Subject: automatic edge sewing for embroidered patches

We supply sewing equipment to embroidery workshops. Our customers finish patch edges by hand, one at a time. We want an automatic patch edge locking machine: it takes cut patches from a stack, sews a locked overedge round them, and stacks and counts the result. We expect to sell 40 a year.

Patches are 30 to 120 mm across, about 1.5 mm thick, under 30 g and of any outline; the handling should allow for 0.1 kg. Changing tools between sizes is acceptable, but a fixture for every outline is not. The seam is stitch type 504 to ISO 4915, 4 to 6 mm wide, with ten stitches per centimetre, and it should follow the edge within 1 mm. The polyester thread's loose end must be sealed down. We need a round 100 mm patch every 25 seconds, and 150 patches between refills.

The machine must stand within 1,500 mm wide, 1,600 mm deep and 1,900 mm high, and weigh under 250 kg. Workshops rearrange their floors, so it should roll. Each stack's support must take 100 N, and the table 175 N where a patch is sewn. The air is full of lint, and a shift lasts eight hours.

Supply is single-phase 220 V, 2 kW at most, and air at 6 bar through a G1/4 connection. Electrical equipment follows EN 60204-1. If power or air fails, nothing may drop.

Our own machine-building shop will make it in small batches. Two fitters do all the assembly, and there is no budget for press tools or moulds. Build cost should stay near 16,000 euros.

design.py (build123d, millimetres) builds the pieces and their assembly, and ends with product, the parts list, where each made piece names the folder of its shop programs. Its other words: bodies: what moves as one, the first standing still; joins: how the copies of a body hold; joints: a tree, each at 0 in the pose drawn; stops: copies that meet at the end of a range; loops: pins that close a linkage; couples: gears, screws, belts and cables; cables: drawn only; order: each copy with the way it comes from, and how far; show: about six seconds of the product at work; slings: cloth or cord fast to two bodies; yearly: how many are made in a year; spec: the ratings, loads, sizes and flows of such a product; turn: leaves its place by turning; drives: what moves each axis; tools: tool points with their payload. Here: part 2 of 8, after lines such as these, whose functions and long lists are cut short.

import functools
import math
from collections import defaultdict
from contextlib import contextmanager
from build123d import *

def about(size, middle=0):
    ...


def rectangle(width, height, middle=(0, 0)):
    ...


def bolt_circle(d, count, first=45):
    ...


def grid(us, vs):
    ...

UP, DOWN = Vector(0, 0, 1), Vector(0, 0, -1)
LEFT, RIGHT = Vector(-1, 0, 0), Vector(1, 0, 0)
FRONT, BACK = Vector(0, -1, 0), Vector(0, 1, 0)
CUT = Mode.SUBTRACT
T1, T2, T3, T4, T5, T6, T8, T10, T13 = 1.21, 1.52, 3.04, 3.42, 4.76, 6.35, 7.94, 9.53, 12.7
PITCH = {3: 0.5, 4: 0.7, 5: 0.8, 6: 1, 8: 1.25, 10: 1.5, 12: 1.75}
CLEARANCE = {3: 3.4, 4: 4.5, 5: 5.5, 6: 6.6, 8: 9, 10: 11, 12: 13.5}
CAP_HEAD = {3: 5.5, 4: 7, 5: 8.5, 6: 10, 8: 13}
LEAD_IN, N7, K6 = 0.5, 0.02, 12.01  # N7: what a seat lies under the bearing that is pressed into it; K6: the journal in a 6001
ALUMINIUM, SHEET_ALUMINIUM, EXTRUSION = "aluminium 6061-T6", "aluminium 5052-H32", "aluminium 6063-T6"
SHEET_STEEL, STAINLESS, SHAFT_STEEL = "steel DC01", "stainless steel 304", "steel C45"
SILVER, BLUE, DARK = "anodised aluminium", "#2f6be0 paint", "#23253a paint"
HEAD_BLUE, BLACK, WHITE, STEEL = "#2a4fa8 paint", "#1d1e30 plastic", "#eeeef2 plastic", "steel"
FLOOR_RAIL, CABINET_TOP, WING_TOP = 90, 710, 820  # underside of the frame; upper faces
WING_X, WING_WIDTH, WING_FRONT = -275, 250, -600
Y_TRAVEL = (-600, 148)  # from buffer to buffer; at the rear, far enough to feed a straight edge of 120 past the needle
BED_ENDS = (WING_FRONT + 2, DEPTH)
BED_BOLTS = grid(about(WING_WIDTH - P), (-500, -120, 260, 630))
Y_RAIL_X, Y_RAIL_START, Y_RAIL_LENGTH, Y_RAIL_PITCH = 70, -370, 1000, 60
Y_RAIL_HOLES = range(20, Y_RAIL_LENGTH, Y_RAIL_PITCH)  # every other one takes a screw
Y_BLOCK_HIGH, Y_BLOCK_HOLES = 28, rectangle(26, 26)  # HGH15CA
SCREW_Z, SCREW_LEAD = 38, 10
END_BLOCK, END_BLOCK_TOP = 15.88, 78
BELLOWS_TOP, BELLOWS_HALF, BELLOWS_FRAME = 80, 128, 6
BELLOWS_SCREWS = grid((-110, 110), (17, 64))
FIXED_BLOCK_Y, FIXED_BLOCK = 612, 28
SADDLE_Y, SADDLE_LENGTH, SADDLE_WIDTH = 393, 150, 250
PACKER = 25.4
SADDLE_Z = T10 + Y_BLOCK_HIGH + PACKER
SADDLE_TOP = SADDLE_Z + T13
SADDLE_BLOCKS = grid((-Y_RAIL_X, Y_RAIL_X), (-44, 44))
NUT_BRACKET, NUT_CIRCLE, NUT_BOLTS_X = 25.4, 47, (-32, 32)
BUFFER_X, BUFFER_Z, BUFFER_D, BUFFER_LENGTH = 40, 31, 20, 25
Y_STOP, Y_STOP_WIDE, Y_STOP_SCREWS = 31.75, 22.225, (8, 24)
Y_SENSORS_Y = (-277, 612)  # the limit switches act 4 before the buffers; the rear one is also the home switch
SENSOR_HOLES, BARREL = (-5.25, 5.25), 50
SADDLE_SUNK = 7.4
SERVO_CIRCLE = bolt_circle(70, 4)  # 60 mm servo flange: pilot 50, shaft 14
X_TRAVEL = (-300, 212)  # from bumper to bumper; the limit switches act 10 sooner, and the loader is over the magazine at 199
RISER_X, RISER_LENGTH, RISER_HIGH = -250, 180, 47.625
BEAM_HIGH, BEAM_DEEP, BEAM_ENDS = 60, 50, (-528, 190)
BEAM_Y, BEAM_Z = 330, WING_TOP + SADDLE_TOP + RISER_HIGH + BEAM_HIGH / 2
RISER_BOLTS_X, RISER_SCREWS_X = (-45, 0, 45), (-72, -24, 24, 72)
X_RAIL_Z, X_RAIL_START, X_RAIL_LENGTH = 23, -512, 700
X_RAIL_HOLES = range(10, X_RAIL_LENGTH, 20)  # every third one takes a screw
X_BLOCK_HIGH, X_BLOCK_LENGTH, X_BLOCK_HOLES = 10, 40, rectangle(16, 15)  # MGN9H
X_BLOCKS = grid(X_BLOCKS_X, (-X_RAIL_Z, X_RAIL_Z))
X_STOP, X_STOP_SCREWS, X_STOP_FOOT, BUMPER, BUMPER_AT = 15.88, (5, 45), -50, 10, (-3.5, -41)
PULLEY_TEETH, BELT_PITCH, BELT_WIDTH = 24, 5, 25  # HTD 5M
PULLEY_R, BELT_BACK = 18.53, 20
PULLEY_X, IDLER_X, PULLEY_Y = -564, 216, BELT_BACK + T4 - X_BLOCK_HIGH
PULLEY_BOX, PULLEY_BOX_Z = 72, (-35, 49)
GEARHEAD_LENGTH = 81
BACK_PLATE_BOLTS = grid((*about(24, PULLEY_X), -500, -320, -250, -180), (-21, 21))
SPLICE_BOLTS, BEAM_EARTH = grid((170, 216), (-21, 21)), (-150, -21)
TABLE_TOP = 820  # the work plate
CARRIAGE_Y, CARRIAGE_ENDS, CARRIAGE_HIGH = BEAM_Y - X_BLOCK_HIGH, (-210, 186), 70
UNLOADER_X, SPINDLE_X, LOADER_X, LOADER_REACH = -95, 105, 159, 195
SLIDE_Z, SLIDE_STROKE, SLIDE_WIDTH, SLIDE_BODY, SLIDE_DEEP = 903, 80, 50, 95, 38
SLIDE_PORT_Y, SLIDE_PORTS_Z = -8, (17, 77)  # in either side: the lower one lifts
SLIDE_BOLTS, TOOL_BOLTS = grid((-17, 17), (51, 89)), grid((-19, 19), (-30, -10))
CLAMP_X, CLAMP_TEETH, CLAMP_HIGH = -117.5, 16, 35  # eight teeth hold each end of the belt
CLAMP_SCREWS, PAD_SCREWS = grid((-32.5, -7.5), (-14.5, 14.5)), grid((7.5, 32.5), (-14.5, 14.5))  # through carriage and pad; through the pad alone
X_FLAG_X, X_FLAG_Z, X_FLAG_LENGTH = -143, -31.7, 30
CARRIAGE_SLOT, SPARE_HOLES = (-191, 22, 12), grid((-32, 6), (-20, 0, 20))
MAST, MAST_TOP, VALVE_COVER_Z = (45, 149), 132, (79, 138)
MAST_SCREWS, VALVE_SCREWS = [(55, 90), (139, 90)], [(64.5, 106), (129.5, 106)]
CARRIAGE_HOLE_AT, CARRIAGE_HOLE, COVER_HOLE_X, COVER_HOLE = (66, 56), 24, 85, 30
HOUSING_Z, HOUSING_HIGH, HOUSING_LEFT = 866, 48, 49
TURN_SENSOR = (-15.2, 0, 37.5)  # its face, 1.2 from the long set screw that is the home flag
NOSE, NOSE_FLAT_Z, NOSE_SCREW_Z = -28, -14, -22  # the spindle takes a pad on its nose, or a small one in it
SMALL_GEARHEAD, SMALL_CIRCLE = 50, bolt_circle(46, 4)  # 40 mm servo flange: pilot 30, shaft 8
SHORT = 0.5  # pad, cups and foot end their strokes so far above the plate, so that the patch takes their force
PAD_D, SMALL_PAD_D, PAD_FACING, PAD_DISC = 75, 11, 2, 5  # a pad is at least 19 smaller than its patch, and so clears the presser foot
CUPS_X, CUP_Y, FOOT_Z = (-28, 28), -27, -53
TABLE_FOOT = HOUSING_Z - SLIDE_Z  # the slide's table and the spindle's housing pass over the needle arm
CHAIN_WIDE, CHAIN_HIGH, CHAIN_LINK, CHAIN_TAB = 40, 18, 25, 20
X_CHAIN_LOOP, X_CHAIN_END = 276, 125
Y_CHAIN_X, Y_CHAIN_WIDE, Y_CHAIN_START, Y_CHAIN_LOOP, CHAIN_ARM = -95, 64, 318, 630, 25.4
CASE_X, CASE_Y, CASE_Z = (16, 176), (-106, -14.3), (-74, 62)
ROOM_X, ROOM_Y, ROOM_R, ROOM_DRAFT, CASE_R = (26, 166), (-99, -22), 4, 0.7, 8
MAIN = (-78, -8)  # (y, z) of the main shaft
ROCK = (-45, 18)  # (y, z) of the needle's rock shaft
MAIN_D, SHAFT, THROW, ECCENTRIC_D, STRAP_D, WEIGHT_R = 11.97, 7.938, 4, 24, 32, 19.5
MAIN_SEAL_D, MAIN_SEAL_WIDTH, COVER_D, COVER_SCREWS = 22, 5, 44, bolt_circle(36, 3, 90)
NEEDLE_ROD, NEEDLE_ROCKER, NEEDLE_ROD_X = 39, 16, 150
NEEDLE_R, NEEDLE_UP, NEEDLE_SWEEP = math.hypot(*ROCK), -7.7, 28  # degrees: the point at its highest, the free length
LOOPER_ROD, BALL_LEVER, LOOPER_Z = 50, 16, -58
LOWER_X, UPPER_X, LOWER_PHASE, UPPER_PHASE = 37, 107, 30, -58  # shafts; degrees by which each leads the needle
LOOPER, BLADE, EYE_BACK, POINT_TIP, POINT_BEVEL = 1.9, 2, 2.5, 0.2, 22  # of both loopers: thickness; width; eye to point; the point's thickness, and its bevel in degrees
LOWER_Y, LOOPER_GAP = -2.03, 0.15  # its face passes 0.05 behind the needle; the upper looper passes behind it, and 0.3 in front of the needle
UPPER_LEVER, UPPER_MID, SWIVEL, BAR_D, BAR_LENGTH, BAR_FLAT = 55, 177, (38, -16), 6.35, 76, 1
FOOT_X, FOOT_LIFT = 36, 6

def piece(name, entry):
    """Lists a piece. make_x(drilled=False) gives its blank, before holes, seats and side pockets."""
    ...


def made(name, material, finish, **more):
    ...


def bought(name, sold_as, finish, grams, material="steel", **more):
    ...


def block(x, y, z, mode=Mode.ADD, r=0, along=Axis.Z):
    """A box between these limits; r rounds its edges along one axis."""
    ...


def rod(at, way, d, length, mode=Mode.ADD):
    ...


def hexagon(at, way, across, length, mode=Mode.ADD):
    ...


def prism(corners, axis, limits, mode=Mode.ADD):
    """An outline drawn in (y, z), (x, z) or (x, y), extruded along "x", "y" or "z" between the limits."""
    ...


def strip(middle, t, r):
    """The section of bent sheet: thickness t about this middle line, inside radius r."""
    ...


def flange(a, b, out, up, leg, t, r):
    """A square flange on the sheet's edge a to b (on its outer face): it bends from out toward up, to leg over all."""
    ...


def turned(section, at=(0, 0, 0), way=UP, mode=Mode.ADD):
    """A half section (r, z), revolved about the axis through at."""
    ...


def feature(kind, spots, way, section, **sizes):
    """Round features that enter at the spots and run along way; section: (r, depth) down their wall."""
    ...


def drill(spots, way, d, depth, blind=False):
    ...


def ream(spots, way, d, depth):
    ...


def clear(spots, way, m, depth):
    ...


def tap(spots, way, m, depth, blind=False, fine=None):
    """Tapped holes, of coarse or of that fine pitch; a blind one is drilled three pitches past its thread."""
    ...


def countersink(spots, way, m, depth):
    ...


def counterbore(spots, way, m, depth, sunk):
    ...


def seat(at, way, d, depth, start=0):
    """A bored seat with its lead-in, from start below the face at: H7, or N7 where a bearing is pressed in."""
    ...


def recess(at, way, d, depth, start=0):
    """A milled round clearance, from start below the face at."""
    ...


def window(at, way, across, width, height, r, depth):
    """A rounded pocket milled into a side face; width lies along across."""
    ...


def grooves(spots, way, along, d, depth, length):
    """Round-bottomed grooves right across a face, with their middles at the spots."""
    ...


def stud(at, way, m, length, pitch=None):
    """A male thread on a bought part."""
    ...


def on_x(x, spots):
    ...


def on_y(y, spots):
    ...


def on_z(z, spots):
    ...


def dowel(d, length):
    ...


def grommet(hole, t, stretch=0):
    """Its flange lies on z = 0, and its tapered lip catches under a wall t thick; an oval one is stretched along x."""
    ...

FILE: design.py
# ---------------------------------------------------------------- Servo motors

def servo_case(side, length, pilot, circle, hole, shaft):
    """Flange face at z = 0, body above it, with corner reliefs for the screws."""
    with BuildPart() as case:
        block(about(side), about(side), (0, length), r=3)
        for x, y in bolt_circle(circle + 8, 4):
            block(about(4 + 2 * hole + side / 12, x), about(4 + 2 * hole + side / 12, y), (7, length), CUT, r=3)
        rod((0, 0, 0), DOWN, pilot - 0.03, 2.5)
        rod((0, 0, -2.5), UP, shaft + 0.06, 22.5, CUT)
        drill(on_z(0, bolt_circle(circle, 4)), UP, hole, 7)
    return case.part


def servo_cap(side, start, length):
    with BuildPart() as cap:
        prism([(u * side / 2, v * side / 2) for u, v in ((-0.35, -1), (0.35, -1), (1, -0.35), (1, 0.35), (0.35, 1), (-0.35, 1), (-1, 0.35), (-1, -0.35))], "z", (start, start + length))
        block(about(side / 3), (side / 2, side / 2 + 8), (start + 2, start + length - 2))  # keyed socket for power and encoder
    return cap.part


def motor_shaft(d, length, flat=0.5):
    with BuildPart() as shaft:
        turned([(0, 20), (d / 2, 20), (d / 2, LEAD_IN - length), (d / 2 - LEAD_IN, -length), (0, -length)])
        block((d / 2 - flat, d), about(d), (-length, -6), CUT)
    return shaft.part


Y_SERVO = "AC servo motor 200 W 220 V, 0.64 N m, 3000 rpm, 60 mm flange, 17-bit encoder"
X_SERVO = "AC servo motor 400 W 220 V, 1.27 N m, 3000 rpm, 60 mm flange, 17-bit encoder"
SERVO_BODY, SERVO_CAP = 66, 20


@bought("Y servo", Y_SERVO, SILVER, 820)
def make_y_servo():
    return servo_case(60, SERVO_BODY, 50, 70, 5.5, 14)


@bought("Y servo encoder", Y_SERVO, BLACK, 80, "PA6")
def make_y_servo_encoder():
    return servo_cap(60, SERVO_BODY, SERVO_CAP)


@bought("Y servo shaft", Y_SERVO, STEEL, 58)
def make_y_servo_shaft():
    return motor_shaft(14, 30)


@bought("X servo", X_SERVO, SILVER, 1150)
def make_x_servo():
    return servo_case(60, SERVO_BODY, 50, 70, 5.5, 14)


@bought("X servo encoder", X_SERVO, BLACK, 80, "PA6")
def make_x_servo_encoder():
    return servo_cap(60, SERVO_BODY, SERVO_CAP)


@bought("X servo shaft", X_SERVO, STEEL, 58)
def make_x_servo_shaft():
    return motor_shaft(14, 30)


@bought("Home sensor", "inductive proximity switch 24 V NPN, range 4, block 18 x 18 x 28", "#d9dae2 plastic", 14, "ABS")
def make_home_sensor():
    with BuildPart() as switch:
        block(about(18), (-12, 16), (0, 17), r=1.5, along=Axis.Y)
        clear([(u, 0, 17) for u in SENSOR_HOLES], DOWN, 3, 17)
    return switch.part


@bought("Barrel sensor", "inductive proximity switch M8 x 1, 50 long, 24 V NPN, range 2", STEEL, 14)
def make_barrel_sensor():
    with BuildPart() as switch:
        stud((0, 0, 0), UP, 8, BARREL, pitch=1)
    return switch.part


@piece("Sensor nut", dict(bought="ISO4035 M8x1"))
def make_sensor_nut():
    with BuildPart() as nut:
        hexagon((0, 0, 0), UP, 13, 4)
        Hole(4)
    return nut.part


# ---------------------------------------------------------------- Y axis

def rail_section(width, height, play=0):
    """A profile rail with a race groove in each flank."""
    w, groove = width / 2 + play, width / 8
    half = [(w, 0), (w, height - 3.4 * groove), (w - groove, height - 2.4 * groove), (w, height - 1.4 * groove), (w, height + play)]
    return half + [(-u, v) for u, v in half[::-1]]


def guide_rail(width, height, length, holes, m, sunk):
    """Along y from 0, standing on z = 0."""
    with BuildPart() as rail:
        prism(rail_section(width, height), "y", (0, length))
        feature("counterbore", [(0, y, height) for y in holes], DOWN, [(CAP_HEAD[m] / 2 + 0.25, 0), (CAP_HEAD[m] / 2 + 0.25, sunk), (CLEARANCE[m] / 2, sunk), (CLEARANCE[m] / 2, height)])
    return rail.part


def guide_block(rail, width, length, heights, holes, m, depth):
    with BuildPart() as runner:
        block(about(width), about(length), heights)
        prism(rail_section(*rail, play=0.04), "y", about(length), CUT)
        feature("tap", on_z(heights[1], holes), DOWN, [(m / 2, 0), (m / 2, depth)], m=m, pitch=PITCH[m], thread=depth)
    return runner.part


Y_GUIDE, X_GUIDE = "linear guide HGR15 x 1000 with HGH15CA blocks", "linear guide MGN9 x 700 with MGN9H blocks"
BALL_SCREW = "ball screw 20 x 10, 1250 long, ends machined, with flange nut"
SCREW_START, SCREW_END = BED_ENDS[0] + 6, FIXED_BLOCK_Y + 54
Y_RAIL_SPOTS = [(x, Y_RAIL_START + y) for x in (-Y_RAIL_X, Y_RAIL_X) for y in Y_RAIL_HOLES[::2]]
END_BLOCKS_Y = (BED_ENDS[0] + END_BLOCK / 2, BED_ENDS[1] - END_BLOCK / 2)
END_BLOCK_BOLTS = grid((-60, 60), END_BLOCKS_Y) + grid((-32, 32), [FIXED_BLOCK_Y + FIXED_BLOCK / 2])
Y_STOPS = [(SADDLE_Y + travel + side * (NUT_BRACKET / 2 + BUFFER_LENGTH), side) for travel, side in zip(Y_TRAVEL, (-1, 1))]
Y_STOP_BOLTS = [(BUFFER_X, y + side * v) for y, side in Y_STOPS for v in Y_STOP_SCREWS]
Y_SENSORS = [(-58, y, T10 + 3) for y in Y_SENSORS_Y]  # their faces, 1.3 under the blocks
DATUM_PINS = [(Y_RAIL_X + 7.5 + 3, Y_RAIL_START + y) for y in Y_RAIL_HOLES[::8]]  # the right rail is pushed against them; the left one is set by the saddle


@made("Bed", ALUMINIUM, "black anodised aluminium")
def make_bed():
    with BuildPart() as bed:
        with BuildSketch():
            with Locations((0, sum(BED_ENDS) / 2)):
                Rectangle(WING_WIDTH, BED_ENDS[1] - BED_ENDS[0])
            with Locations((0, -400), (0, 0), (0, 340)):
                RectangleRounded(56, 260, 20, mode=CUT)
        extrude(amount=T10)
        countersink(on_z(T10, BED_BOLTS), DOWN, 6, T10)
        tap(on_z(T10, Y_RAIL_SPOTS), DOWN, 4, T10)
        ream(on_z(T10, DATUM_PINS), DOWN, 5.98, T10)
        tap([(x, y, T10) for x, y, _ in Y_SENSORS], DOWN, 8, T10, fine=1)
        countersink(on_z(0, END_BLOCK_BOLTS + Y_STOP_BOLTS), UP, 6, T10)
    return bed.part


@piece("Datum pin", dict(bought="ISO2338 6x12"))
def make_datum_pin():
    return dowel(6, 12)


@bought("Y rail", Y_GUIDE, STEEL, 1500)
def make_y_rail():
    return guide_rail(15, 15, Y_RAIL_LENGTH, Y_RAIL_HOLES, 4, 5.3)


@bought("Y block", Y_GUIDE, STEEL, 180)
def make_y_block():
    return guide_block((15, 15), 34, 61.4, (4.3, Y_BLOCK_HIGH), Y_BLOCK_HOLES, 4, 5)


def end_block():
    """The plate at either end of the bed, about the screw's axis."""
    block(about(WING_WIDTH), about(END_BLOCK), (T10 - SCREW_Z, END_BLOCK_TOP - SCREW_Z))
    clear([(x, -END_BLOCK / 2, z - SCREW_Z) for x, z in BELLOWS_SCREWS], BACK, 5, END_BLOCK)
    tap(on_z(T10 - SCREW_Z, [(-60, 0), (60, 0)]), UP, 6, 14, blind=True)


@made("Support block", ALUMINIUM, SILVER)
def make_support_block():
    """The screw's floating end: the bearing's outer ring slides in its H7 seat, 2 off the floor."""
    with BuildPart() as support:
        end_block()
        seat((0, END_BLOCK / 2, 0), FRONT, 32, 11)
        recess((0, END_BLOCK / 2, 0), FRONT, 27, END_BLOCK, start=11)
    return support.part


@made("Motor block", ALUMINIUM, SILVER)
def make_motor_block():
    with BuildPart() as mount:
        end_block()
        seat((0, END_BLOCK / 2, 0), FRONT, 50, 4)
        recess((0, END_BLOCK / 2, 0), FRONT, 36, END_BLOCK, start=4)
        tap(on_y(END_BLOCK / 2, bolt_circle(70, 4)), FRONT, 5, END_BLOCK)
    return mount.part


RETAINER_BOLTS, NIP = rectangle(32, 32), 0.2  # the outer rings stand proud by NIP, so that the retainer clamps them


@made("Thrust block", ALUMINIUM, SILVER)
def make_thrust_block():
    with BuildPart() as housing:
        prism([(-42, T10 - SCREW_Z), (42, T10 - SCREW_Z), (42, 23, 4), (-42, 23, 4)], "y", (NIP, FIXED_BLOCK))
        seat((0, NIP, 0), BACK, 32, 18 - NIP)
        recess((0, NIP, 0), BACK, 27, FIXED_BLOCK - NIP, start=18 - NIP)
        tap(on_y(NIP, RETAINER_BOLTS), BACK, 4, 10, blind=True)
        tap(on_z(T10 - SCREW_Z, [(x, FIXED_BLOCK / 2) for x in (-32, 32)]), UP, 6, 14, blind=True)
    return housing.part


@made("Bearing retainer", SHEET_STEEL, "zinc steel")
def make_bearing_retainer():
    with BuildPart() as retainer:
        with BuildSketch():
            RectangleRounded(46, 46, 5)
            Circle(13.5, mode=CUT)
            with Locations(*RETAINER_BOLTS):
                Circle(CLEARANCE[4] / 2, mode=CUT)
        extrude(amount=T3)
    return retainer.part


THRUST_PAIR = "angular contact ball bearings 7002, matched pair, 15 x 32 x 18"


@bought("Thrust bearing inner", THRUST_PAIR, STEEL, 24)
def make_thrust_bearing_inner():
    with BuildPart() as ring:
        turned([(7.5, 0), (10.2, 0), (10.2, 18), (7.5, 18)])
    return ring.part


@bought("Thrust bearing outer", THRUST_PAIR, STEEL, 40)
def make_thrust_bearing_outer():
    with BuildPart() as ring:
        turned([(10.3, 0), (16, 0), (16, 18), (10.3, 18)])
    return ring.part


@bought("Ball screw", BALL_SCREW, STEEL, 2800)
def make_ball_screw():
    length, shoulder = SCREW_END - SCREW_START, FIXED_BLOCK_Y - SCREW_START
    journal = BED_ENDS[0] + END_BLOCK - SCREW_START
    with BuildPart() as screw:
        turned([(0, 0), (7, 0), (7.5, 0.5), (7.5, journal), (10, journal), (10, shoulder), (7.5, shoulder), (7.5, shoulder + 18),
                (6, shoulder + 18), (6, length - 0.5), (5.5, length), (0, length)])
        stud((0, 0, shoulder + 18), UP, 15, 20, pitch=1)
    return screw.part


@bought("Ball nut", BALL_SCREW, STEEL, 330)
def make_ball_nut():
    with BuildPart() as nut:
        turned([(10.05, -10), (29, -10), (29, 0), (17.98, 0), (17.98, 40), (10.05, 40)])
        block(about(60), about(44), (-10, 40), Mode.INTERSECT)
        clear(on_z(0, bolt_circle(NUT_CIRCLE, 4)), DOWN, 5, 10)
    return nut.part


@bought("Shaft locknut", "bearing locknut M15 x 1 with spacer collar", "blackened steel", 25)
def make_shaft_locknut():
    with BuildPart() as nut:
        rod((0, 0, 0), UP, 20, 11)
        block(about(22), about(22), (11, 19), r=3)
        feature("tap", [(0, 0, 0)], UP, [(7.5, 0), (7.5, 19)], m=15, pitch=1, thread=19)
    return nut.part


def coupling(d, length, bores):
    with BuildPart() as hub:
        r, waist = d / 2, length / 2
        turned([(bores[0] / 2, 0), (r, 0), (r, waist - 3), (r - 1, waist - 3), (r - 1, waist + 3), (r, waist + 3), (r, length),
                (bores[1] / 2, length), (bores[1] / 2, waist), (bores[0] / 2, waist)])
    return hub.part


@bought("Y coupling", "clamp disc coupling 30 x 34, bores 12 and 14", SILVER, 55, "aluminium 7075-T6")
def make_y_coupling():
    return coupling(30, 34, (12, 14))


def rubber_buffer(d, length, m):
    with BuildPart() as buffer:
        turned([(0, 0), (d / 2, 0), (d / 2, length, d / 10), (0, length)])
        stud((0, 0, 0), DOWN, m, 1.5 * m)
    return buffer.part


@bought("Y buffer", "rubber buffer 20 x 25, M6 stud", "black rubber", 14, "rubber")
def make_y_buffer():
    return rubber_buffer(BUFFER_D, BUFFER_LENGTH, 6)


@made("Y stop", ALUMINIUM, SILVER)
def make_y_stop():
    """It backs a buffer, which the nut's bracket meets end on."""
    with BuildPart() as bar:
        block(about(Y_STOP_WIDE), (0, Y_STOP), (0, Y_STOP))
        tap([(0, 0, BUFFER_Z - T10)], BACK, 6, 11, blind=True)
        tap([(0, y, 0) for y in Y_STOP_SCREWS], UP, 6, 12, blind=True)
    return bar.part


@made("Nut bracket", ALUMINIUM, SILVER)
def make_nut_bracket():
    top = SADDLE_Z - SCREW_Z
    with BuildPart() as bracket:
        prism([(-46, -23, 3), (46, -23, 3), (46, top), (-46, top)], "y", about(NUT_BRACKET))
        seat((0, -NUT_BRACKET / 2, 0), BACK, 36, NUT_BRACKET)
        tap(on_y(-NUT_BRACKET / 2, bolt_circle(NUT_CIRCLE, 4)), BACK, 5, 13, blind=True)
        tap([(x, 0, top) for x in NUT_BOLTS_X], DOWN, 6, 15, blind=True)
    return bracket.part


SADDLE_SCREWS = [(x + u, y + v) for x, y in SADDLE_BLOCKS for u, v in Y_BLOCK_HOLES]
RISER_BOLTS = [(RISER_X - WING_X + x, BEAM_Y + BEAM_DEEP / 2 - SADDLE_Y) for x in RISER_BOLTS_X]
RISER_DOWELS = [(x, RISER_BOLTS[0][1] - 15) for x in (-40, 70)]  # they square the beam to the rails
SADDLE_END_SCREWS = (-35, 35)
CHAIN_ARM_BOLTS = [(62, 18), (90, 18)]


@made("Packer", ALUMINIUM, SILVER)
def make_packer():
    with BuildPart() as packer:
        block(about(34.925), about(SADDLE_LENGTH - 2), (0, PACKER))
        clear([(x - Y_RAIL_X, y, PACKER) for x, y in SADDLE_SCREWS if x > 0], DOWN, 4, PACKER)
    return packer.part


@made("Saddle", ALUMINIUM, SILVER)
def make_saddle():
    with BuildPart() as saddle:
        block(about(SADDLE_WIDTH - 50), about(SADDLE_LENGTH), (0, T13))
        counterbore(on_z(T13, SADDLE_SCREWS), DOWN, 4, T13, SADDLE_SUNK)
        counterbore([(x, 0, T13) for x in NUT_BOLTS_X], DOWN, 6, T13, 6.5)
        tap(on_z(T13, RISER_BOLTS), DOWN, 6, T13)
        ream(on_z(T13, RISER_DOWELS), DOWN, 7.98, T13)
        tap(on_z(T13, CHAIN_ARM_BOLTS), DOWN, 5, T13)
        for way in (FRONT, BACK):
            tap([Vector(x, 0, T13 / 2) - way * SADDLE_LENGTH / 2 for x in SADDLE_END_SCREWS], way, 4, 10, blind=True)
    return saddle.part


@piece("Riser dowel", dict(bought="ISO2338 8x20"))
def make_riser_dowel():
    return dowel(8, 20)


@made("Bellows carrier", SHEET_STEEL, BLUE)
def make_bellows_carrier():
    foot, w = T10 + 1.5, WING_WIDTH / 2
    with BuildPart() as carrier:
        prism([(-w, foot), (-92, foot), (-92, SADDLE_Z - 1, 3), (92, SADDLE_Z - 1, 3), (92, foot), (w, foot), (w, BELLOWS_TOP, 2),
               (-66, BELLOWS_TOP, 2), (-66, 116, 4), (-w, 116, 4)], "y", about(T3))
        clear(on_y(-T3 / 2, BELLOWS_SCREWS), BACK, 5, T3)
        countersink([(x, -T3 / 2, SADDLE_Z + T13 / 2) for x in SADDLE_END_SCREWS], BACK, 4, T3)
    return carrier.part


def bellows(length, folds, fold):
    """A pleated cover of inverted U section along y, between its end frames; fold: the width of each flank."""
    foot, w, top, cloth = T10 + 1, BELLOWS_HALF, BELLOWS_TOP, 0.6
    step = (length - 2 * BELLOWS_FRAME) / folds / 2

    def arch(y, inset):
        corners = [(-w + inset, foot), (-w + inset, top - inset), (w - inset, top - inset), (w - inset, foot)]
        lining = [(x - math.copysign(cloth, x), z if z == foot else z - cloth) for x, z in corners[::-1]]
        return Wire.make_polygon([(x, y, z) for x, z in corners + lining])

    depth = math.sqrt(fold**2 - step**2)
    with BuildPart() as cover:
        add(Solid.make_loft([arch(BELLOWS_FRAME + k * step, depth * (k % 2)) for k in range(2 * folds + 1)], ruled=True))
    return cover.part


WAY_COVERS = "pair of folding way covers 256 x 70, 1050 and 850 open, PU-coated fabric on aluminium end frames"


@bought("Bellows frame", WAY_COVERS, "#262a4a paint", 72, "aluminium 6061-T6")
def make_bellows_frame():
    foot, w, top = T10 + 1, BELLOWS_HALF, BELLOWS_TOP
    with BuildPart() as end:
        prism([(-w, foot), (-100, foot), (-100, top - 8), (100, top - 8), (100, foot), (w, foot), (w, top), (-w, top)], "y", (0, BELLOWS_FRAME))
        tap(on_y(0, BELLOWS_SCREWS), BACK, 5, BELLOWS_FRAME)
    return end.part


FRONT_BELLOWS = (BED_ENDS[0] + END_BLOCK, SADDLE_Y - SADDLE_LENGTH / 2 - T3)
REAR_BELLOWS = (SADDLE_Y + SADDLE_LENGTH / 2 + T3, BED_ENDS[1] - END_BLOCK)


@bought("Front bellows", WAY_COVERS, "#262a4a rubber", 300, "fabric")
def make_front_bellows():
    return bellows(FRONT_BELLOWS[1] - FRONT_BELLOWS[0], 48, 12)


@bought("Rear bellows", WAY_COVERS, "#262a4a rubber", 120, "fabric")
def make_rear_bellows():
    return bellows(REAR_BELLOWS[1] - REAR_BELLOWS[0], 31, 15)


@made("Nose cover", SHEET_STEEL, BLUE)
def make_nose_cover():
    w = BELLOWS_HALF + 1 + T2 / 2
    with BuildPart() as cover:
        prism(strip([(-w, 17), (-w, -T2 / 2), (w, -T2 / 2), (w, 17)], T2, T2), "z", (0.5, BELLOWS_TOP))
        clear(on_y(-T2, BELLOWS_SCREWS), BACK, 5, T2)
    return cover.part


# ---------------------------------------------------------------- X axis

X_RAIL_SPOTS = [(X_RAIL_START + x, z) for x in X_RAIL_HOLES[1::3] for z in (-X_RAIL_Z, X_RAIL_Z)]
X_CHAIN_ANCHOR, X_SENSOR_Y = (-430, 25), 16
X_ENDS = [(X_FLAG_X + side * X_FLAG_LENGTH / 2 + travel, side) for travel, side in zip(X_TRAVEL, (-1, 1))]  # where the flag meets a bumper
X_STOPS_X, X_SENSORS_X = [x + side * (BUMPER + X_STOP / 2) for x, side in X_ENDS], [x - side * 10 for x, side in X_ENDS]
X_SENSOR_SCREWS = [(x + u, X_SENSOR_Y) for x in X_SENSORS_X for u in SENSOR_HOLES]


def beam_section():
    """Outline and voids, as (y, z)."""
    h = BEAM_HIGH / 2
    rim = [(0, -h, 1), (BEAM_DEEP, -h, 1), (BEAM_DEEP, h, 1), (0, h, 1), (0, 18), (2, 18), (2, -18), (0, -18)]
    return rim, [[(5, -15, 1), (9, -15), (9, -25, 1), (40, -25, 1), (40, -15), (46, -15, 1), (46, 15, 1), (40, 15), (40, 24, 1), (9, 24, 1), (9, 15), (5, 15, 1)]]


@made("Beam", EXTRUSION, SILVER)
def make_beam():
    rim, voids = beam_section()
    with BuildPart() as beam:
        prism(rim, "x", BEAM_ENDS)
        prism(voids[0], "x", BEAM_ENDS, CUT)
        tap(on_y(0, X_RAIL_SPOTS), BACK, 3, 9)
        tap(on_y(BEAM_DEEP, [b for b in BACK_PLATE_BOLTS + SPLICE_BOLTS if BEAM_ENDS[0] < b[0] < BEAM_ENDS[1]]), FRONT, 5, 10)
        tap(on_y(BEAM_DEEP, [BEAM_EARTH]), FRONT, 4, 10)
        tap([(X_CHAIN_ANCHOR[0], X_CHAIN_ANCHOR[1] + v, BEAM_HIGH / 2) for v in (-8, 8)], DOWN, 4, 6)
        tap(on_z(-BEAM_HIGH / 2, X_SENSOR_SCREWS), UP, 3, 5)
        tap(on_z(-BEAM_HIGH / 2, grid(X_STOPS_X, X_STOP_SCREWS)), UP, 4, 11.5, blind=True)
    return beam.part


DOWEL_SLOT, DOWEL_SLOT_R, DOWEL_SLOT_DEEP = (12, 8.04), 3.5, 10  # along and across the dowels' line


@made("Riser", ALUMINIUM, SILVER)
def make_riser():
    """The left dowel locates it in a reamed hole; the right one squares it in a slot, which takes up the scatter of their distance."""
    hole, slot = [(x + WING_X - RISER_X, y + SADDLE_Y - BEAM_Y, 0) for x, y in RISER_DOWELS]
    with BuildPart() as riser:
        block(about(RISER_LENGTH), (0, BEAM_DEEP), (0, RISER_HIGH))
        counterbore([(x + WING_X - RISER_X, BEAM_DEEP / 2, RISER_HIGH) for x, _ in RISER_BOLTS], DOWN, 6, RISER_HIGH, 28)
        ream([hole], UP, 8, RISER_HIGH)
        window(slot, UP, RIGHT, *DOWEL_SLOT, DOWEL_SLOT_R, DOWEL_SLOT_DEEP)
        tap([(x, BEAM_DEEP, RISER_HIGH / 2) for x in RISER_SCREWS_X], FRONT, 6, 14, blind=True)
    return riser.part


RISER_SCREWS = [(RISER_X + x, -(BEAM_HIGH + RISER_HIGH) / 2) for x in RISER_SCREWS_X]


@made("Back plate", ALUMINIUM, SILVER)
def make_back_plate():
    h, (left, right), foot = BEAM_HIGH / 2, about(RISER_LENGTH, RISER_X), -BEAM_HIGH / 2 - RISER_HIGH + 8
    with BuildPart() as plate:
        prism([(-598, -h, 3), (left, -h, 5), (left, foot, 3), (right, foot, 3), (right, h, 3), (-598, h, 3)], "y", (0, T10))
        clear(on_y(0, BACK_PLATE_BOLTS), BACK, 5, T10)
        clear(on_y(0, RISER_SCREWS), BACK, 6, T10)
    return plate.part


@made("Splice plate", ALUMINIUM, SILVER)
def make_splice_plate():
    with BuildPart() as plate:
        block((158, 228), (0, T10), about(BEAM_HIGH), r=3, along=Axis.Y)
        clear(on_y(0, SPLICE_BOLTS), BACK, 5, T10)
    return plate.part


STUB_SEAT_Z, GEARHEAD_SUNK = -27, 16


@made("Pulley box", ALUMINIUM, SILVER)
def make_pulley_box():
    low, top = PULLEY_BOX_Z
    back = BEAM_DEEP - PULLEY_Y
    with BuildPart() as box:
        block(about(PULLEY_BOX), (back - PULLEY_BOX, back), PULLEY_BOX_Z, r=2)
        seat((0, 0, top), DOWN, 50, 4)
        recess((0, 0, top), DOWN, 46, top - STUB_SEAT_Z - 9, start=4)
        seat((0, 0, top), DOWN, 28 - N7, top - STUB_SEAT_Z, start=top - STUB_SEAT_Z - 9)
        recess((0, 0, top), DOWN, 23, top - STUB_SEAT_Z + 1.5, start=top - STUB_SEAT_Z)
        window((PULLEY_BOX / 2, 0, 0), LEFT, BACK, 42, 34, 6.5, PULLEY_BOX / 2 - 1)
        counterbore(on_z(low, SERVO_CIRCLE), UP, 5, 10 - low, GEARHEAD_SUNK)  # the gearhead is screwed on from below
        clear(on_z(top, SERVO_CIRCLE), DOWN, 5, top - 8)
        tap([(x - PULLEY_X, back, z) for x, z in BACK_PLATE_BOLTS if x < BEAM_ENDS[0]], FRONT, 5, 11.7, blind=True)
    return box.part


IDLER_GAP, FORK_LENGTH = 33.2, 2 * (IDLER_X - BEAM_ENDS[1])
TAKE_UP, TAKE_UP_Z = 6, (-23, 23)  # two screws draw the idler's pin along its slots, and set tension and tracking


@made("Idler fork", ALUMINIUM, SILVER)
def make_idler_fork():
    h, back, gap = BEAM_HIGH / 2, BEAM_DEEP - PULLEY_Y, IDLER_GAP / 2
    with BuildPart() as fork:
        prism([(-21, -h), (back, -h), (back, h), (-21, h), (-21, gap), (23, gap), (23, -gap), (-21, -gap)], "x", about(FORK_LENGTH))
        for way in (DOWN, UP):
            window(way * -h, way, RIGHT, 12.05 + TAKE_UP, 12.05, 6, h - gap + 0.5)
        clear([(FORK_LENGTH / 2, 0, z) for z in TAKE_UP_Z], LEFT, 5, FORK_LENGTH / 2 - 6)
        tap([(0, back, z) for z in (-21, 21)], FRONT, 5, 12, blind=True)
    return fork.part

IDLER_HALF = [(PULLEY_R, 13.5), (21, 13.5), (21, 14.5), (14 - N7 / 2, 14.5), (14 - N7 / 2, 6.5), (12.5, 6.5)]
IDLER_SECTION = IDLER_HALF + [(r, -z) for r, z in IDLER_HALF[::-1]]


@made("Idler", ALUMINIUM, SILVER)
def make_idler():
    with BuildPart() as idler:
        turned(IDLER_SECTION)
    return idler.part


@made("Idler pin", SHAFT_STEEL, "blackened steel")
def make_idler_pin():
    with BuildPart() as pin:
        turned([(0, -30), (5.5, -30), (5.99, -29.5), (5.99, 29.5), (5.5, 30), (0, 30)])
        tap([(6, 0, z) for z in TAKE_UP_Z], LEFT, 5, 12)
    return pin.part


def spacer(length):
    with BuildPart() as ring:
        turned([(6.05, 0), (8.5, 0), (8.5, length), (6.05, length)])
    return ring.part


@bought("Shim ring", "shim ring 12 x 17 x 2", STEEL, 2)
def make_shim_ring():
    return spacer(2)


@bought("Idler spacer", "bearing spacer 12 x 17 x 13", STEEL, 11)
def make_idler_spacer():
    return spacer(13)


def toothed_pulley(teeth, r, width, bore, hub, hub_length, key=0):
    """An HTD 5M pulley about z, its teeth centred on z = 0 and its hub above, with a set screw on +x."""
    with BuildPart() as pulley:
        with BuildSketch(Plane.XY.offset(-width / 2)):
            Circle(r)
            with PolarLocations(r - 0.6, teeth):
                Circle(1.55, mode=CUT)
        extrude(amount=width)
        for z in (-width / 2 - 1, width / 2):
            rod((0, 0, z), UP, 2 * r + 5, 1)
        rod((0, 0, width / 2), UP, hub, hub_length)
        Hole(bore / 2)
        if key:
            block((0, bore / 2 + 2.3), about(key), (-width, width + hub_length), CUT)
        tap([(hub / 2, 0, width / 2 + hub_length - 6)], LEFT, 5, (hub - bore) / 2 - 2 if key else hub / 2 - 2)
    return pulley.part


@bought("Drive pulley", "timing pulley HTD 5M, 24 teeth, 25 wide, bore 14 with keyway 5", SILVER, 95, "aluminium 6061-T6")
def make_drive_pulley():
    return toothed_pulley(PULLEY_TEETH, PULLEY_R, BELT_WIDTH + 2, 14, 30, 22, key=5)


@made("Pulley stub", SHAFT_STEEL, STEEL)
def make_pulley_stub():
    """Pressed into its bearing first. The pulley slides over it with retaining compound, and the gearhead's shaft shuts it in."""
    with BuildPart() as stub:
        turned([(0, 0.5), (5.5, 0.5), (K6 / 2, 1), (K6 / 2, 8), (6.985, 8), (6.985, 34.9), (6.5, 35.9), (0, 35.9)])
    return stub.part


@bought("X belt", "timing belt HTD 5M x 25, white PU with steel cords, open, 1680 long", WHITE, 170, "TPU")
def make_x_belt():  # its two ends meet under the clamp; drawn as a loop, without teeth
    with BuildPart() as belt:
        with BuildSketch(Plane.XY.offset(-BELT_WIDTH / 2)):
            SlotCenterToCenter(IDLER_X - PULLEY_X, 2 * BELT_BACK)
            SlotCenterToCenter(IDLER_X - PULLEY_X, 2 * PULLEY_R, mode=CUT)
        extrude(amount=BELT_WIDTH)
    return belt.part


def gearhead_case(side, length, body, pilot, circle, m, shaft, tapped):
    """Output face at z = 0, motor face at z = length. Its two flanges are tapped, or drilled for screws that pass through both."""
    with BuildPart() as case:
        block(about(side), about(side), (0, side / 7.5), r=3)
        rod((0, 0, -3), UP, pilot - 0.03, 3)
        rod((0, 0, 0), UP, body, length)
        block(about(side), about(side), (0.72 * length, length), r=3)
        rod((0, 0, -3), UP, shaft + 0.06, length, CUT)
        rod((0, 0, length), DOWN, pilot, 3, CUT)
        rod((0, 0, length), DOWN, 0.45 * side + 0.1, length / 2 + 5.2, CUT)
        rod((0, -side / 2, 0.86 * length), BACK, side / 7, 1, CUT)  # the plug over the clamp hub's screw
        for z, way, depth in ((0, UP, side / 7.5), (length, DOWN, 0.28 * length)):
            (tap if tapped else clear)(on_z(z, bolt_circle(circle, 4)), way, m, depth)
    return case.part


def gearhead_input(side, length, bore):
    with BuildPart() as hub:
        turned([(0, length / 2), (0.225 * side, length / 2), (0.225 * side, length - 5), (bore / 2, length - 5), (bore / 2, length / 2 + 2), (0, length / 2 + 2)])
    return hub.part


def gearhead_output(side, length, d, reach, key=0):
    with BuildPart() as shaft:
        carrier, top = 0.225 * side, length / 2 - 0.1
        turned([(0, top), (carrier, top), (carrier, top - 5), (d / 2, top - 5), (d / 2, LEAD_IN - reach), (d / 2 - LEAD_IN, -reach), (0, -reach)])
        if key:
            block((0, d / 2 + 2), about(key), (2 - reach, 27 - reach), r=key / 2 - 0.1, along=Axis.X)
        else:
            block((d / 2 - 1, d), about(d), (-reach, -6), CUT)
    return shaft.part


X_GEARHEAD = "planetary gearbox 5:1, 60 mm frame, clamp hub 14, shaft 14 with key 5 x 5 x 25 to DIN 6885"


@bought("X gearhead", X_GEARHEAD, "#9a9aae paint", 850)
def make_x_gearhead():
    return gearhead_case(60, GEARHEAD_LENGTH, 52, 50, 70, 5, 14, tapped=True)


@bought("X gearhead input", X_GEARHEAD, STEEL, 100)
def make_x_gearhead_input():
    return gearhead_input(60, GEARHEAD_LENGTH, 14)


@bought("X gearhead output", X_GEARHEAD, STEEL, 100)
def make_x_gearhead_output():
    return gearhead_output(60, GEARHEAD_LENGTH, 14, 40, key=5)


@bought("X rail", X_GUIDE, STEEL, 266)
def make_x_rail():
    return guide_rail(9, 6.5, X_RAIL_LENGTH, X_RAIL_HOLES, 3, 3.5)


@bought("X block", X_GUIDE, STEEL, 26)
def make_x_block():
    return guide_block((9, 6.5), 20, X_BLOCK_LENGTH, (2, X_BLOCK_HIGH), [(v, u) for u, v in X_BLOCK_HOLES], 3, 3)


@bought("Bumper", "hard rubber bumper 12 x 10, M4 stud", "black rubber", 3, "rubber")
def make_bumper():
    return rubber_buffer(12, BUMPER, 4)


@made("X stop", ALUMINIUM, SILVER)
def make_x_stop():
    """Under the beam, it backs a bumper that the carriage's flag meets end on."""
    top, front = -BEAM_HIGH / 2, 0.5 - X_BLOCK_HIGH
    with BuildPart() as plate:
        prism([(front, X_STOP_FOOT, 2), (BEAM_DEEP, X_STOP_FOOT, 2), (BEAM_DEEP, top), (0, top), (0, top - 4, 1), (front, top - 4, 2)], "x", about(X_STOP))
        clear([(0, y, X_STOP_FOOT) for y in X_STOP_SCREWS], UP, 4, top - X_STOP_FOOT)
        tap(on_x(X_STOP / 2, [BUMPER_AT]), LEFT, 4, X_STOP)
    return plate.part


# ---------------------------------------------------------------- Carriage and tools

X_FLAG_SCREWS = [(X_FLAG_X + u, X_FLAG_Z) for u in (-10, 0, 10)]
CARRIAGE_BOLTS = [(x + u, z + v) for x, z in X_BLOCKS for u, v in X_BLOCK_HOLES]
TOOL_SLIDE_BOLTS = [(x + u, SLIDE_Z - BEAM_Z + v) for x in (UNLOADER_X, SPINDLE_X, LOADER_X) for u, v in SLIDE_BOLTS]


@made("Carriage plate", ALUMINIUM, SILVER)
def make_carriage_plate():
    (left, right), h = CARRIAGE_ENDS, CARRIAGE_HIGH / 2
    with BuildPart() as plate:
        prism([(left, -h, 2), (right, -h, 2), (right, h, 2), (MAST[1], h, 3), (MAST[1], MAST_TOP, 2), (MAST[0], MAST_TOP, 2), (MAST[0], h, 3), (left, h, 2)], "y", (-T10, 0))
        countersink(on_y(-T10, CARRIAGE_BOLTS + [(CLAMP_X + u, v) for u, v in CLAMP_SCREWS]), BACK, 3, T10)
        countersink(on_y(0, TOOL_SLIDE_BOLTS), FRONT, 5, T10)
        tap(on_y(-T10, MAST_SCREWS + VALVE_SCREWS), BACK, 4, T10)
        clear(on_y(-T10, X_FLAG_SCREWS), BACK, 3, T10)
        drill(on_y(-T10, [CARRIAGE_HOLE_AT]), BACK, CARRIAGE_HOLE, T10)
        clear(on_y(-T10, SPARE_HOLES), BACK, 5, T10)
        block(about(CARRIAGE_SLOT[1], CARRIAGE_SLOT[0]), (-T10, 0), about(CARRIAGE_SLOT[2]), CUT, r=2, along=Axis.Y)
    return plate.part


@made("Belt pad", SHEET_STEEL, "zinc steel")
def make_belt_pad():
    with BuildPart() as pad:
        block(about(CLAMP_TEETH * BELT_PITCH), (0, T4), about(CLAMP_HIGH + 5), r=1, along=Axis.Y)
        clear(on_y(0, CLAMP_SCREWS), BACK, 3, T4)
        countersink(on_y(0, PAD_SCREWS), BACK, 3, T4)
    return pad.part


@made("Belt clamp", SHEET_STEEL, "zinc steel")
def make_belt_clamp():
    """Grooved from end to end for the HTD 5M belt's teeth."""
    with BuildPart() as clamp:
        block(about(CLAMP_TEETH * BELT_PITCH), (0, T6), about(CLAMP_HIGH), r=0.8, along=Axis.Y)
        grooves([((k - (CLAMP_TEETH - 1) / 2) * BELT_PITCH, 0, 0) for k in range(CLAMP_TEETH)], BACK, UP, 3.175, 2.2, CLAMP_HIGH)
        tap(on_y(T6, CLAMP_SCREWS + PAD_SCREWS), FRONT, 3, T6)
    return clamp.part


@made("X flag", "mild steel S235", "zinc steel")
def make_x_flag():
    """It works both limit switches, and meets the bumpers."""
    with BuildPart() as flag:
        block(about(X_FLAG_LENGTH, X_FLAG_X), (0, T8), (-47, X_FLAG_Z + 3.2), r=1, along=Axis.Y)
        tap(on_y(0, X_FLAG_SCREWS), BACK, 3, T8)
    return flag.part


@bought("Carriage grommet", "rubber grommet for a 24 mm hole", "black rubber", 3, "rubber")
def make_carriage_grommet():
    return grommet(CARRIAGE_HOLE, T10)


@bought("Cover grommet", "rubber grommet for a 30 mm hole", "black rubber", 2, "rubber")
def make_cover_grommet():
    return grommet(COVER_HOLE, T2)


@piece("Clinch nut", dict(bought="CLINCH M3"))
def make_clinch_nut():
    with BuildPart() as nut:
        turned([(1.5, -0.9), (2.1, -0.9), (2.1, 0), (3.15, 0), (3.15, 1.5), (1.5, 1.5)])
    return nut.part


AIR_SLIDE = "air cylinder with slide table, bore 20, stroke 80, 6 bar, with cushions and two reed switches"
SLIDE_RAIL = [(-4, -24), (4, -24), (7, -30), (-7, -30)]


@bought("Slide body", AIR_SLIDE, "#9d9db0 paint", 250, "aluminium 6061-T6")
def make_slide_body():
    with BuildPart() as body:
        block(about(SLIDE_WIDTH), (-24, 0), (0, SLIDE_BODY), r=1.5)
        prism(SLIDE_RAIL, "z", (10, SLIDE_BODY))
        rod((0, -12, 3), UP, 20, SLIDE_STROKE + 9, CUT)
        rod((0, -12, 3), UP, 8.06, SLIDE_BODY, CUT)
        for x in (-SLIDE_WIDTH / 2, SLIDE_WIDTH / 2):
            block(about(5, x), (-18, -14), (0, SLIDE_BODY), CUT)  # grooves for the reed switches
        tap(on_y(0, SLIDE_BOLTS), FRONT, 5, 10, blind=True)
        for way in (LEFT, RIGHT):
            tap([(-way.X * SLIDE_WIDTH / 2, SLIDE_PORT_Y, SLIDE_PORTS_Z[0])], way, 5, 6, blind=True)
    return body.part


CHECK_VALVE = 18


@bought("Check valve", "pilot-operated check valve with meter-out throttle, M5 to 4 mm tube, 10 bar", "#c4c4d0 plastic", 14, "aluminium 6061-T6")
def make_check_valve():
    """It shuts the air in under the piston until the lowering line has pressure, so that a stop or a burst tube drops no tool."""
    with BuildPart() as valve:
        block(about(14), about(12), (0, CHECK_VALVE), r=2)
        stud((0, 0, 0), DOWN, 5, 4.5)
        rod((0, 0, -4.5), UP, 2, CHECK_VALVE + 4.5, CUT)
    return valve.part


@bought("Slide table", AIR_SLIDE, "#b4b4c4 paint", 260, "aluminium 6061-T6")
def make_slide_table():
    with BuildPart() as table:
        block(about(SLIDE_WIDTH), (-SLIDE_DEEP, -24.2), (TABLE_FOOT, SLIDE_BODY + 8), r=1.5)
        prism([(-4.05, -24), (4.05, -24), (7.08, -30.05), (-7.08, -30.05)], "z", (TABLE_FOOT, SLIDE_BODY), CUT)
        block(about(SLIDE_WIDTH), (-SLIDE_DEEP, -4), (SLIDE_BODY, SLIDE_BODY + 8), r=1.5)
        rod((0, -12, 3), UP, 8, SLIDE_BODY)
        rod((0, -12, 3), UP, 19.94, 9)
        tap(on_y(-SLIDE_DEEP, TOOL_BOLTS), BACK, 4, 13.8)
        for z in (15, 45, 75):
            rod((8, -SLIDE_DEEP, z), BACK, 6.5, 3, CUT)
    return table.part


@made("Loader arm", ALUMINIUM, SILVER)
def make_loader_arm():
    w, end, z = SLIDE_WIDTH / 2, -LOADER_REACH, (SLIDE_BOLTS[0][1] - 8, SLIDE_BOLTS[1][1] + 8)
    half = [(w, 0), (w, -12), (4, -12, 8.5), (4, end + 10, 8.5), (w, end + 10), (w, end)]
    with BuildPart() as arm:
        prism(half + [(-x, *rest) for x, *rest in half[::-1]], "z", z)
        tap(on_y(0, SLIDE_BOLTS), FRONT, 5, 12)
        clear(on_y(end, SLIDE_BOLTS), BACK, 5, 10)
    return arm.part


@made("Picker foot", SHEET_ALUMINIUM, SILVER)
def make_picker_foot():
    with BuildPart() as foot:
        block(about(84), (CUP_Y - 14, -3 * T3), (FOOT_Z, FOOT_Z + T3), r=2)
        block(about(SLIDE_WIDTH), (-4 * T3, -2 * T3), (FOOT_Z, FOOT_Z + T3))
        flange((-SLIDE_WIDTH / 2, -2 * T3, FOOT_Z), (SLIDE_WIDTH / 2, -2 * T3, FOOT_Z), BACK, UP, 51, T3, T3)
        clear(on_y(-T3, TOOL_BOLTS), BACK, 4, T3)
        clear([(x, CUP_Y, FOOT_Z) for x in (*CUPS_X, 0)], UP, 8, T3)  # a small patch takes one cup, in the middle
    return foot.part


VACUUM_CUP = "vacuum cup 36 mm, silicone, on an M8 stem"
CUP_DROP = SLIDE_Z + FOOT_Z - TABLE_TOP - SHORT


@bought("Vacuum cup", VACUUM_CUP, "#d8d8e0 rubber", 22, "silicone")
def make_vacuum_cup():
    with BuildPart() as cup:
        turned([(0, -CUP_DROP + 6), (17, -CUP_DROP), (18, -CUP_DROP), (18, 2 - CUP_DROP), (9, 10 - CUP_DROP), (12, 14 - CUP_DROP), (7, 18 - CUP_DROP), (7, -6), (0, -6)])
        hexagon((0, 0, -6), UP, 13, 6)
        stud((0, 0, 0), UP, 8, 17)
        rod((0, 0, -CUP_DROP), UP, 3, 60, CUT)
    return cup.part


@bought("Cup fitting", "push-in fitting, M8 female to 4 mm tube", "#2626c8 paint", 9, "brass C360")
def make_cup_fitting():
    with BuildPart() as fitting:
        turned([(2, 6), (4, 6), (4, 0), (6, 0), (6, 12), (4.5, 12), (4.5, 16), (2, 16)])
        feature("tap", [(0, 0, 0)], UP, [(4, 0), (4, 6)], m=8, pitch=PITCH[8], thread=6)
    return fitting.part


SPINDLE_SCREWS = {31: 6, TURN_SENSOR[2]: 10}  # height: length; both bear on the flat of the gearhead's shaft
ACCESS_HOLE = 5  # the way in for each of them and its driver


@made("Spindle housing", ALUMINIUM, "#8a8aa0 anodised aluminium")
def make_spindle_housing():
    w = SLIDE_WIDTH / 2
    with BuildPart() as housing:
        prism([(-HOUSING_LEFT, -w, 8), (w, -w, 1.5), (w, w), (-HOUSING_LEFT, w, 8)], "z", (0, HOUSING_HIGH))
        seat((0, 0, HOUSING_HIGH), DOWN, 30, 22)
        seat((0, 0, HOUSING_HIGH), DOWN, 28 - N7, 32, start=22)
        recess((0, 0, HOUSING_HIGH), DOWN, 24, 41, start=32)
        seat((0, 0, 0), UP, 28 - N7, 8)
        tap(on_z(HOUSING_HIGH, SMALL_CIRCLE), DOWN, 4, 10, blind=True)
        drill([(-HOUSING_LEFT, 0, TURN_SENSOR[2])], RIGHT, 9, 18, blind=True)
        tap([(18 - HOUSING_LEFT, 0, TURN_SENSOR[2])], RIGHT, 8, 17, fine=1)
        drill([(w, 0, z) for z in SPINDLE_SCREWS], LEFT, ACCESS_HOLE, 11)
        counterbore([(x, -w, z - TABLE_FOOT) for x, z in TOOL_BOLTS], BACK, 4, 2 * w, 23)
    return housing.part


@made("Spindle", SHAFT_STEEL, "blackened steel")
def make_spindle():
    with BuildPart() as spindle:
        turned([(0, NOSE), (5.5, NOSE), (5.99, NOSE + LEAD_IN), (5.99, -0.5), (K6 / 2, 0), (K6 / 2, 24), (8, 24), (8, 26), (11, 26), (11, 43.5), (10.5, 44), (0, 44)])
        ream([(0, 0, 44)], DOWN, 10, 16.5)
        ream([(0, 0, NOSE)], UP, 6, 14)
        window((6, 0, NOSE_FLAT_Z), LEFT, BACK, 16, 8, 3.2, 1)
        tap([(11, 0, z) for z in SPINDLE_SCREWS], LEFT, 4, 7)
        tap([(6, 0, NOSE_SCREW_Z)], LEFT, 4, 3.8)
    return spindle.part


PAD_HIGH = HOUSING_Z - 2 - TABLE_TOP - SHORT - PAD_FACING


@made("Pad", ALUMINIUM, SILVER)
def make_pad():
    r = PAD_D / 2
    with BuildPart() as pad:
        turned([(0, 0), (r, 0), (r, PAD_DISC - 1), (r - 1, PAD_DISC), (16, PAD_DISC), (11, PAD_DISC + 5), (11, PAD_HIGH - LEAD_IN), (11 - LEAD_IN, PAD_HIGH), (0, PAD_HIGH)])
        ream([(0, 0, PAD_HIGH)], DOWN, 12, PAD_HIGH)
        tap([(11, 0, PAD_HIGH + 2 + NOSE_FLAT_Z)], LEFT, 5, 7)
    return pad.part


@made("Pad facing", "silicone", "#c9c9d2 rubber")
def make_pad_facing():
    with BuildPart() as facing_:
        with BuildSketch():
            Circle(PAD_D / 2)
            Circle(10, mode=CUT)
        extrude(amount=PAD_FACING)
    return facing_.part


SMALL_PAD_HIGH = PAD_HIGH + 2 + NOSE


@made("Small pad", SHAFT_STEEL, "blackened steel")
def make_small_pad():
    """For patches from 30 mm; its neck passes the needle's arm."""
    r, top = SMALL_PAD_D / 2, SMALL_PAD_HIGH + 13
    with BuildPart() as pad:
        turned([(0, 0), (r, 0), (r, 2), (4, 4), (4, SMALL_PAD_HIGH), (2.985, SMALL_PAD_HIGH), (2.985, top - LEAD_IN), (2.5, top), (0, top)])
    return pad.part


@bought("Small facing", "self-adhesive silicone disc 11 x 2", "#c9c9d2 rubber", 0.2, "silicone")
def make_small_facing():
    with BuildPart() as disc:
        rod((0, 0, 0), DOWN, SMALL_PAD_D, PAD_FACING)
    return disc.part


TURN_SERVO = "AC servo motor 100 W 220 V, 0.32 N m, 3000 rpm, 40 mm flange, 17-bit encoder"
TURN_GEARHEAD = "planetary gearbox 10:1, 42 mm frame with through holes, clamp hub 8, shaft 10"


@bought("Turn servo", TURN_SERVO, "#1b2038 paint", 440)
def make_turn_servo():
    return servo_case(40, 68, 30, 46, 4.5, 8)


@bought("Turn servo encoder", TURN_SERVO, BLACK, 25, "PA6")
def make_turn_servo_encoder():
    return servo_cap(40, 68, 18)


@bought("Turn servo shaft", TURN_SERVO, STEEL, 16)
def make_turn_servo_shaft():
    return motor_shaft(8, 22)


@bought("Turn gearhead", TURN_GEARHEAD, SILVER, 300)
def make_turn_gearhead():
    return gearhead_case(42, SMALL_GEARHEAD, 36, 30, 46, 4, 10, tapped=False)


@bought("Turn gearhead input", TURN_GEARHEAD, STEEL, 35)
def make_turn_gearhead_input():
    return gearhead_input(42, SMALL_GEARHEAD, 8)


@bought("Turn gearhead output", TURN_GEARHEAD, STEEL, 32)
def make_turn_gearhead_output():
    return gearhead_output(42, SMALL_GEARHEAD, 10, 20)


CHAIN_MIDDLE = X_BLOCK_HIGH + X_CHAIN_ANCHOR[1]
CHAIN_SCREWS = (-8, 8)


@made("Valve cover", SHEET_STEEL, "#2f58b8 paint")
def make_valve_cover():
    low, top, front = VALVE_COVER_Z[0], VALVE_COVER_Z[1] - T2 / 2, -T10 - T2 / 2
    with BuildPart() as cover:
        prism(strip([(front, low), (front, top), (68, top), (68, low + 20)], T2, T2), "x", MAST)
        clear(on_y(-T10 - T2, MAST_SCREWS), BACK, 4, T2)
        drill([(X_CHAIN_END, CHAIN_MIDDLE + v, VALVE_COVER_Z[1]) for v in CHAIN_SCREWS], DOWN, 4.2, T2)
        drill([(COVER_HOLE_X, CHAIN_MIDDLE, VALVE_COVER_Z[1])], DOWN, COVER_HOLE, T2)
    return cover.part


def valve_island(count, pitch=11):
    """A manifold on z = 0 with its solenoid valves side by side along x, and a screw hole at each end."""
    width = count * pitch
    with BuildPart() as island:
        block(about(width + 11), about(36), (0, 14))
        for k in range(count):
            block(about(pitch - 1, (k + 0.5) * pitch - width / 2), (-22, 22), (14, 40), r=1)
        block(about(width + 21), about(12), (0, 5))
        for x in (-1, 1):
            rod((x * (width + 10) / 2, 0, 5), UP, 9, 9, CUT)
        clear([(x * (width + 10) / 2, 0, 0) for x in (-1, 1)], UP, 4, 5)
    return island.part


@bought("Tool valves", "manifold with 3 solenoid valves 5/2 with exhaust throttles and 2 vacuum ejectors with their valves, 24 V 1 W each, 6 bar", "#c4c4d0 plastic", 260, "aluminium 6061-T6")
def make_tool_valves():
    return valve_island(5)


def cable_chain(width, fixed, moving, loop, rise, m):
    """Lying on z = 0 from its screws at x = fixed to the bend about x = loop, and back at height rise to its screws at x = moving."""
    r, tab = rise / 2, CHAIN_TAB / 2
    centre = CHAIN_HIGH / 2 + r

    def band(thick, wide, past=0):
        h = thick / 2
        corners = [(fixed + tab - past, centre - r - h), (loop + r + h, centre - r - h, r + h), (loop + r + h, centre + r + h, r + h), (moving + tab - past, centre + r + h),
                   (moving + tab - past, centre + r - h), (loop + r - h, centre + r - h, r - h), (loop + r - h, centre - r + h, r - h), (fixed + tab - past, centre - r + h)]
        return corners, "y", about(wide)

    with BuildPart() as chain:
        prism(*band(CHAIN_HIGH, width))
        prism(*band(CHAIN_HIGH - 4, width - 7, 1), CUT)
        gaps = [Pos(x, 0, z + CHAIN_HIGH / 2) for start, z in ((fixed, 0), (moving, rise)) for x in range(int(start) + 30, int(loop) - 5, CHAIN_LINK)]
        gaps += [Pos(loop, 0, centre) * Rot(Y=a) * Pos(0, 0, r) for a in range(15, 180, 30)]
        with Locations(*gaps):
            Box(10, width - 7, CHAIN_HIGH + 3, mode=CUT)  # open between the cross bars
        for x, z in ((fixed, 0), (moving, rise)):
            block(about(CHAIN_TAB + 2, x + 1), about(width), (z, z + 2))
            clear([(x, v, z) for v in CHAIN_SCREWS], UP, m if z == 0 else 3, 2)
    return chain.part


Y_CHAIN_END = SADDLE_Y + CHAIN_ARM_BOLTS[0][1]
Y_CHAIN_RISE = WING_TOP + SADDLE_TOP + CHAIN_ARM - TABLE_TOP


@bought("X chain", "cable chain 18 x 40, bend radius 55, with end brackets that grip the cables", BLACK, 300, "PA6-GF30", flexible=True)
def make_x_chain():
    return cable_chain(CHAIN_WIDE, X_CHAIN_ANCHOR[0], X_CHAIN_END, X_CHAIN_LOOP, VALVE_COVER_Z[1] - BEAM_HIGH / 2, 4)


@bought("Y chain", "cable chain 18 x 64, bend radius 50, with end brackets that grip the cables", BLACK, 270, "PA6-GF30", flexible=True)
def make_y_chain():
    return cable_chain(Y_CHAIN_WIDE, Y_CHAIN_START, Y_CHAIN_END, Y_CHAIN_LOOP, Y_CHAIN_RISE, 3)


@made("Chain arm", ALUMINIUM, SILVER)
def make_chain_arm():
    end, y = Y_CHAIN_X - WING_X, CHAIN_ARM_BOLTS[0][1]
    with BuildPart() as arm:
        block((50, end + Y_CHAIN_WIDE / 2), about(CHAIN_ARM, y), (0, CHAIN_ARM))
        clear(on_z(CHAIN_ARM, CHAIN_ARM_BOLTS), DOWN, 5, CHAIN_ARM)
        tap([(end + v, y, CHAIN_ARM) for v in CHAIN_SCREWS], DOWN, 3, 8, blind=True)
    return arm.part


# ---------------------------------------------------------------- Sewing head

def polar(r, degrees, middle=(0, 0)):
    return middle[0] + r * math.cos(math.radians(degrees)), middle[1] + r * math.sin(math.radians(degrees))


def bearing_of(a, b):
    return math.degrees(math.atan2(b[1] - a[1], b[0] - a[0]))


def case_room(z):
    """Its side walls have the core's draft, either way from the parting."""
    (left, right), (front, back), parting = ROOM_X, ROOM_Y, sum(ROOM_Y) / 2
    ends = left + ROOM_DRAFT, right - ROOM_DRAFT
    prism([(ends[0], front, ROOM_R), (ends[1], front, ROOM_R), (right, parting), (ends[1], back, ROOM_R), (ends[0], back, ROOM_R), (left, parting)], "z", z, CUT)


# The needle is drawn at the top of its stroke, where rod and throw lie in line
ROD_REACH, APART = NEEDLE_ROD - THROW, math.dist(MAIN, ROCK)
ROD_ANGLE = bearing_of(MAIN, ROCK) + math.degrees(math.acos((ROD_REACH**2 + APART**2 - NEEDLE_ROCKER**2) / (2 * ROD_REACH * APART)))
WRIST = polar(ROD_REACH, ROD_ANGLE, MAIN)
ROCKER_X, ROCKER_ANGLE, ARM_ANGLE = NEEDLE_ROD_X - (T8 + T10) / 2 - 0.1, bearing_of(ROCK, WRIST), NEEDLE_UP + NEEDLE_SWEEP
ARM_FACES, LOOPER_FACE, LOOPER_START = (-3, T10 - 3), CASE_Y[1] + 0.1, CASE_Y[0] - 8.05
UPPER_Y = LOWER_Y + LOOPER + LOOPER_GAP
BAR_Y = UPPER_Y - BAR_FLAT

# Where each small shaft comes through a wall, and the way out
SEALS = [((x, *ROCK), out) for x, out in zip(CASE_X, (LEFT, RIGHT))] + [((SWIVEL[0], CASE_Y[1], SWIVEL[1]), BACK)]
SEALS += [((x, y, LOOPER_Z), out) for x in (LOWER_X, UPPER_X) for y, out in zip(CASE_Y, (FRONT, BACK))]
DOOR_SCREWS, NEEDLE_GUARD_SCREWS = grid([39], (4, 25, 46)), grid((-31, -23), [-12])
FOOT_SCREWS, LOOPER_COVER_SCREWS, GUARD_SCREWS = [(FOOT_X - 7, 54), (FOOT_X + 7, 42)], [(70, 54), (155, 54)], [(234, -30), (234, 40)]
INNER_GUARD_SCREWS = grid([CASE_X[1] - 14], (90, 150))
SIGHT_GLASS, NAME_PLATE, FRONT_OVAL, FRONT_SEAM = (112, 42), (145, 0), (112, 8), (134, -24)
COVER_SPOTS = [(MAIN[0] + y, MAIN[1] + z) for y, z in COVER_SCREWS]
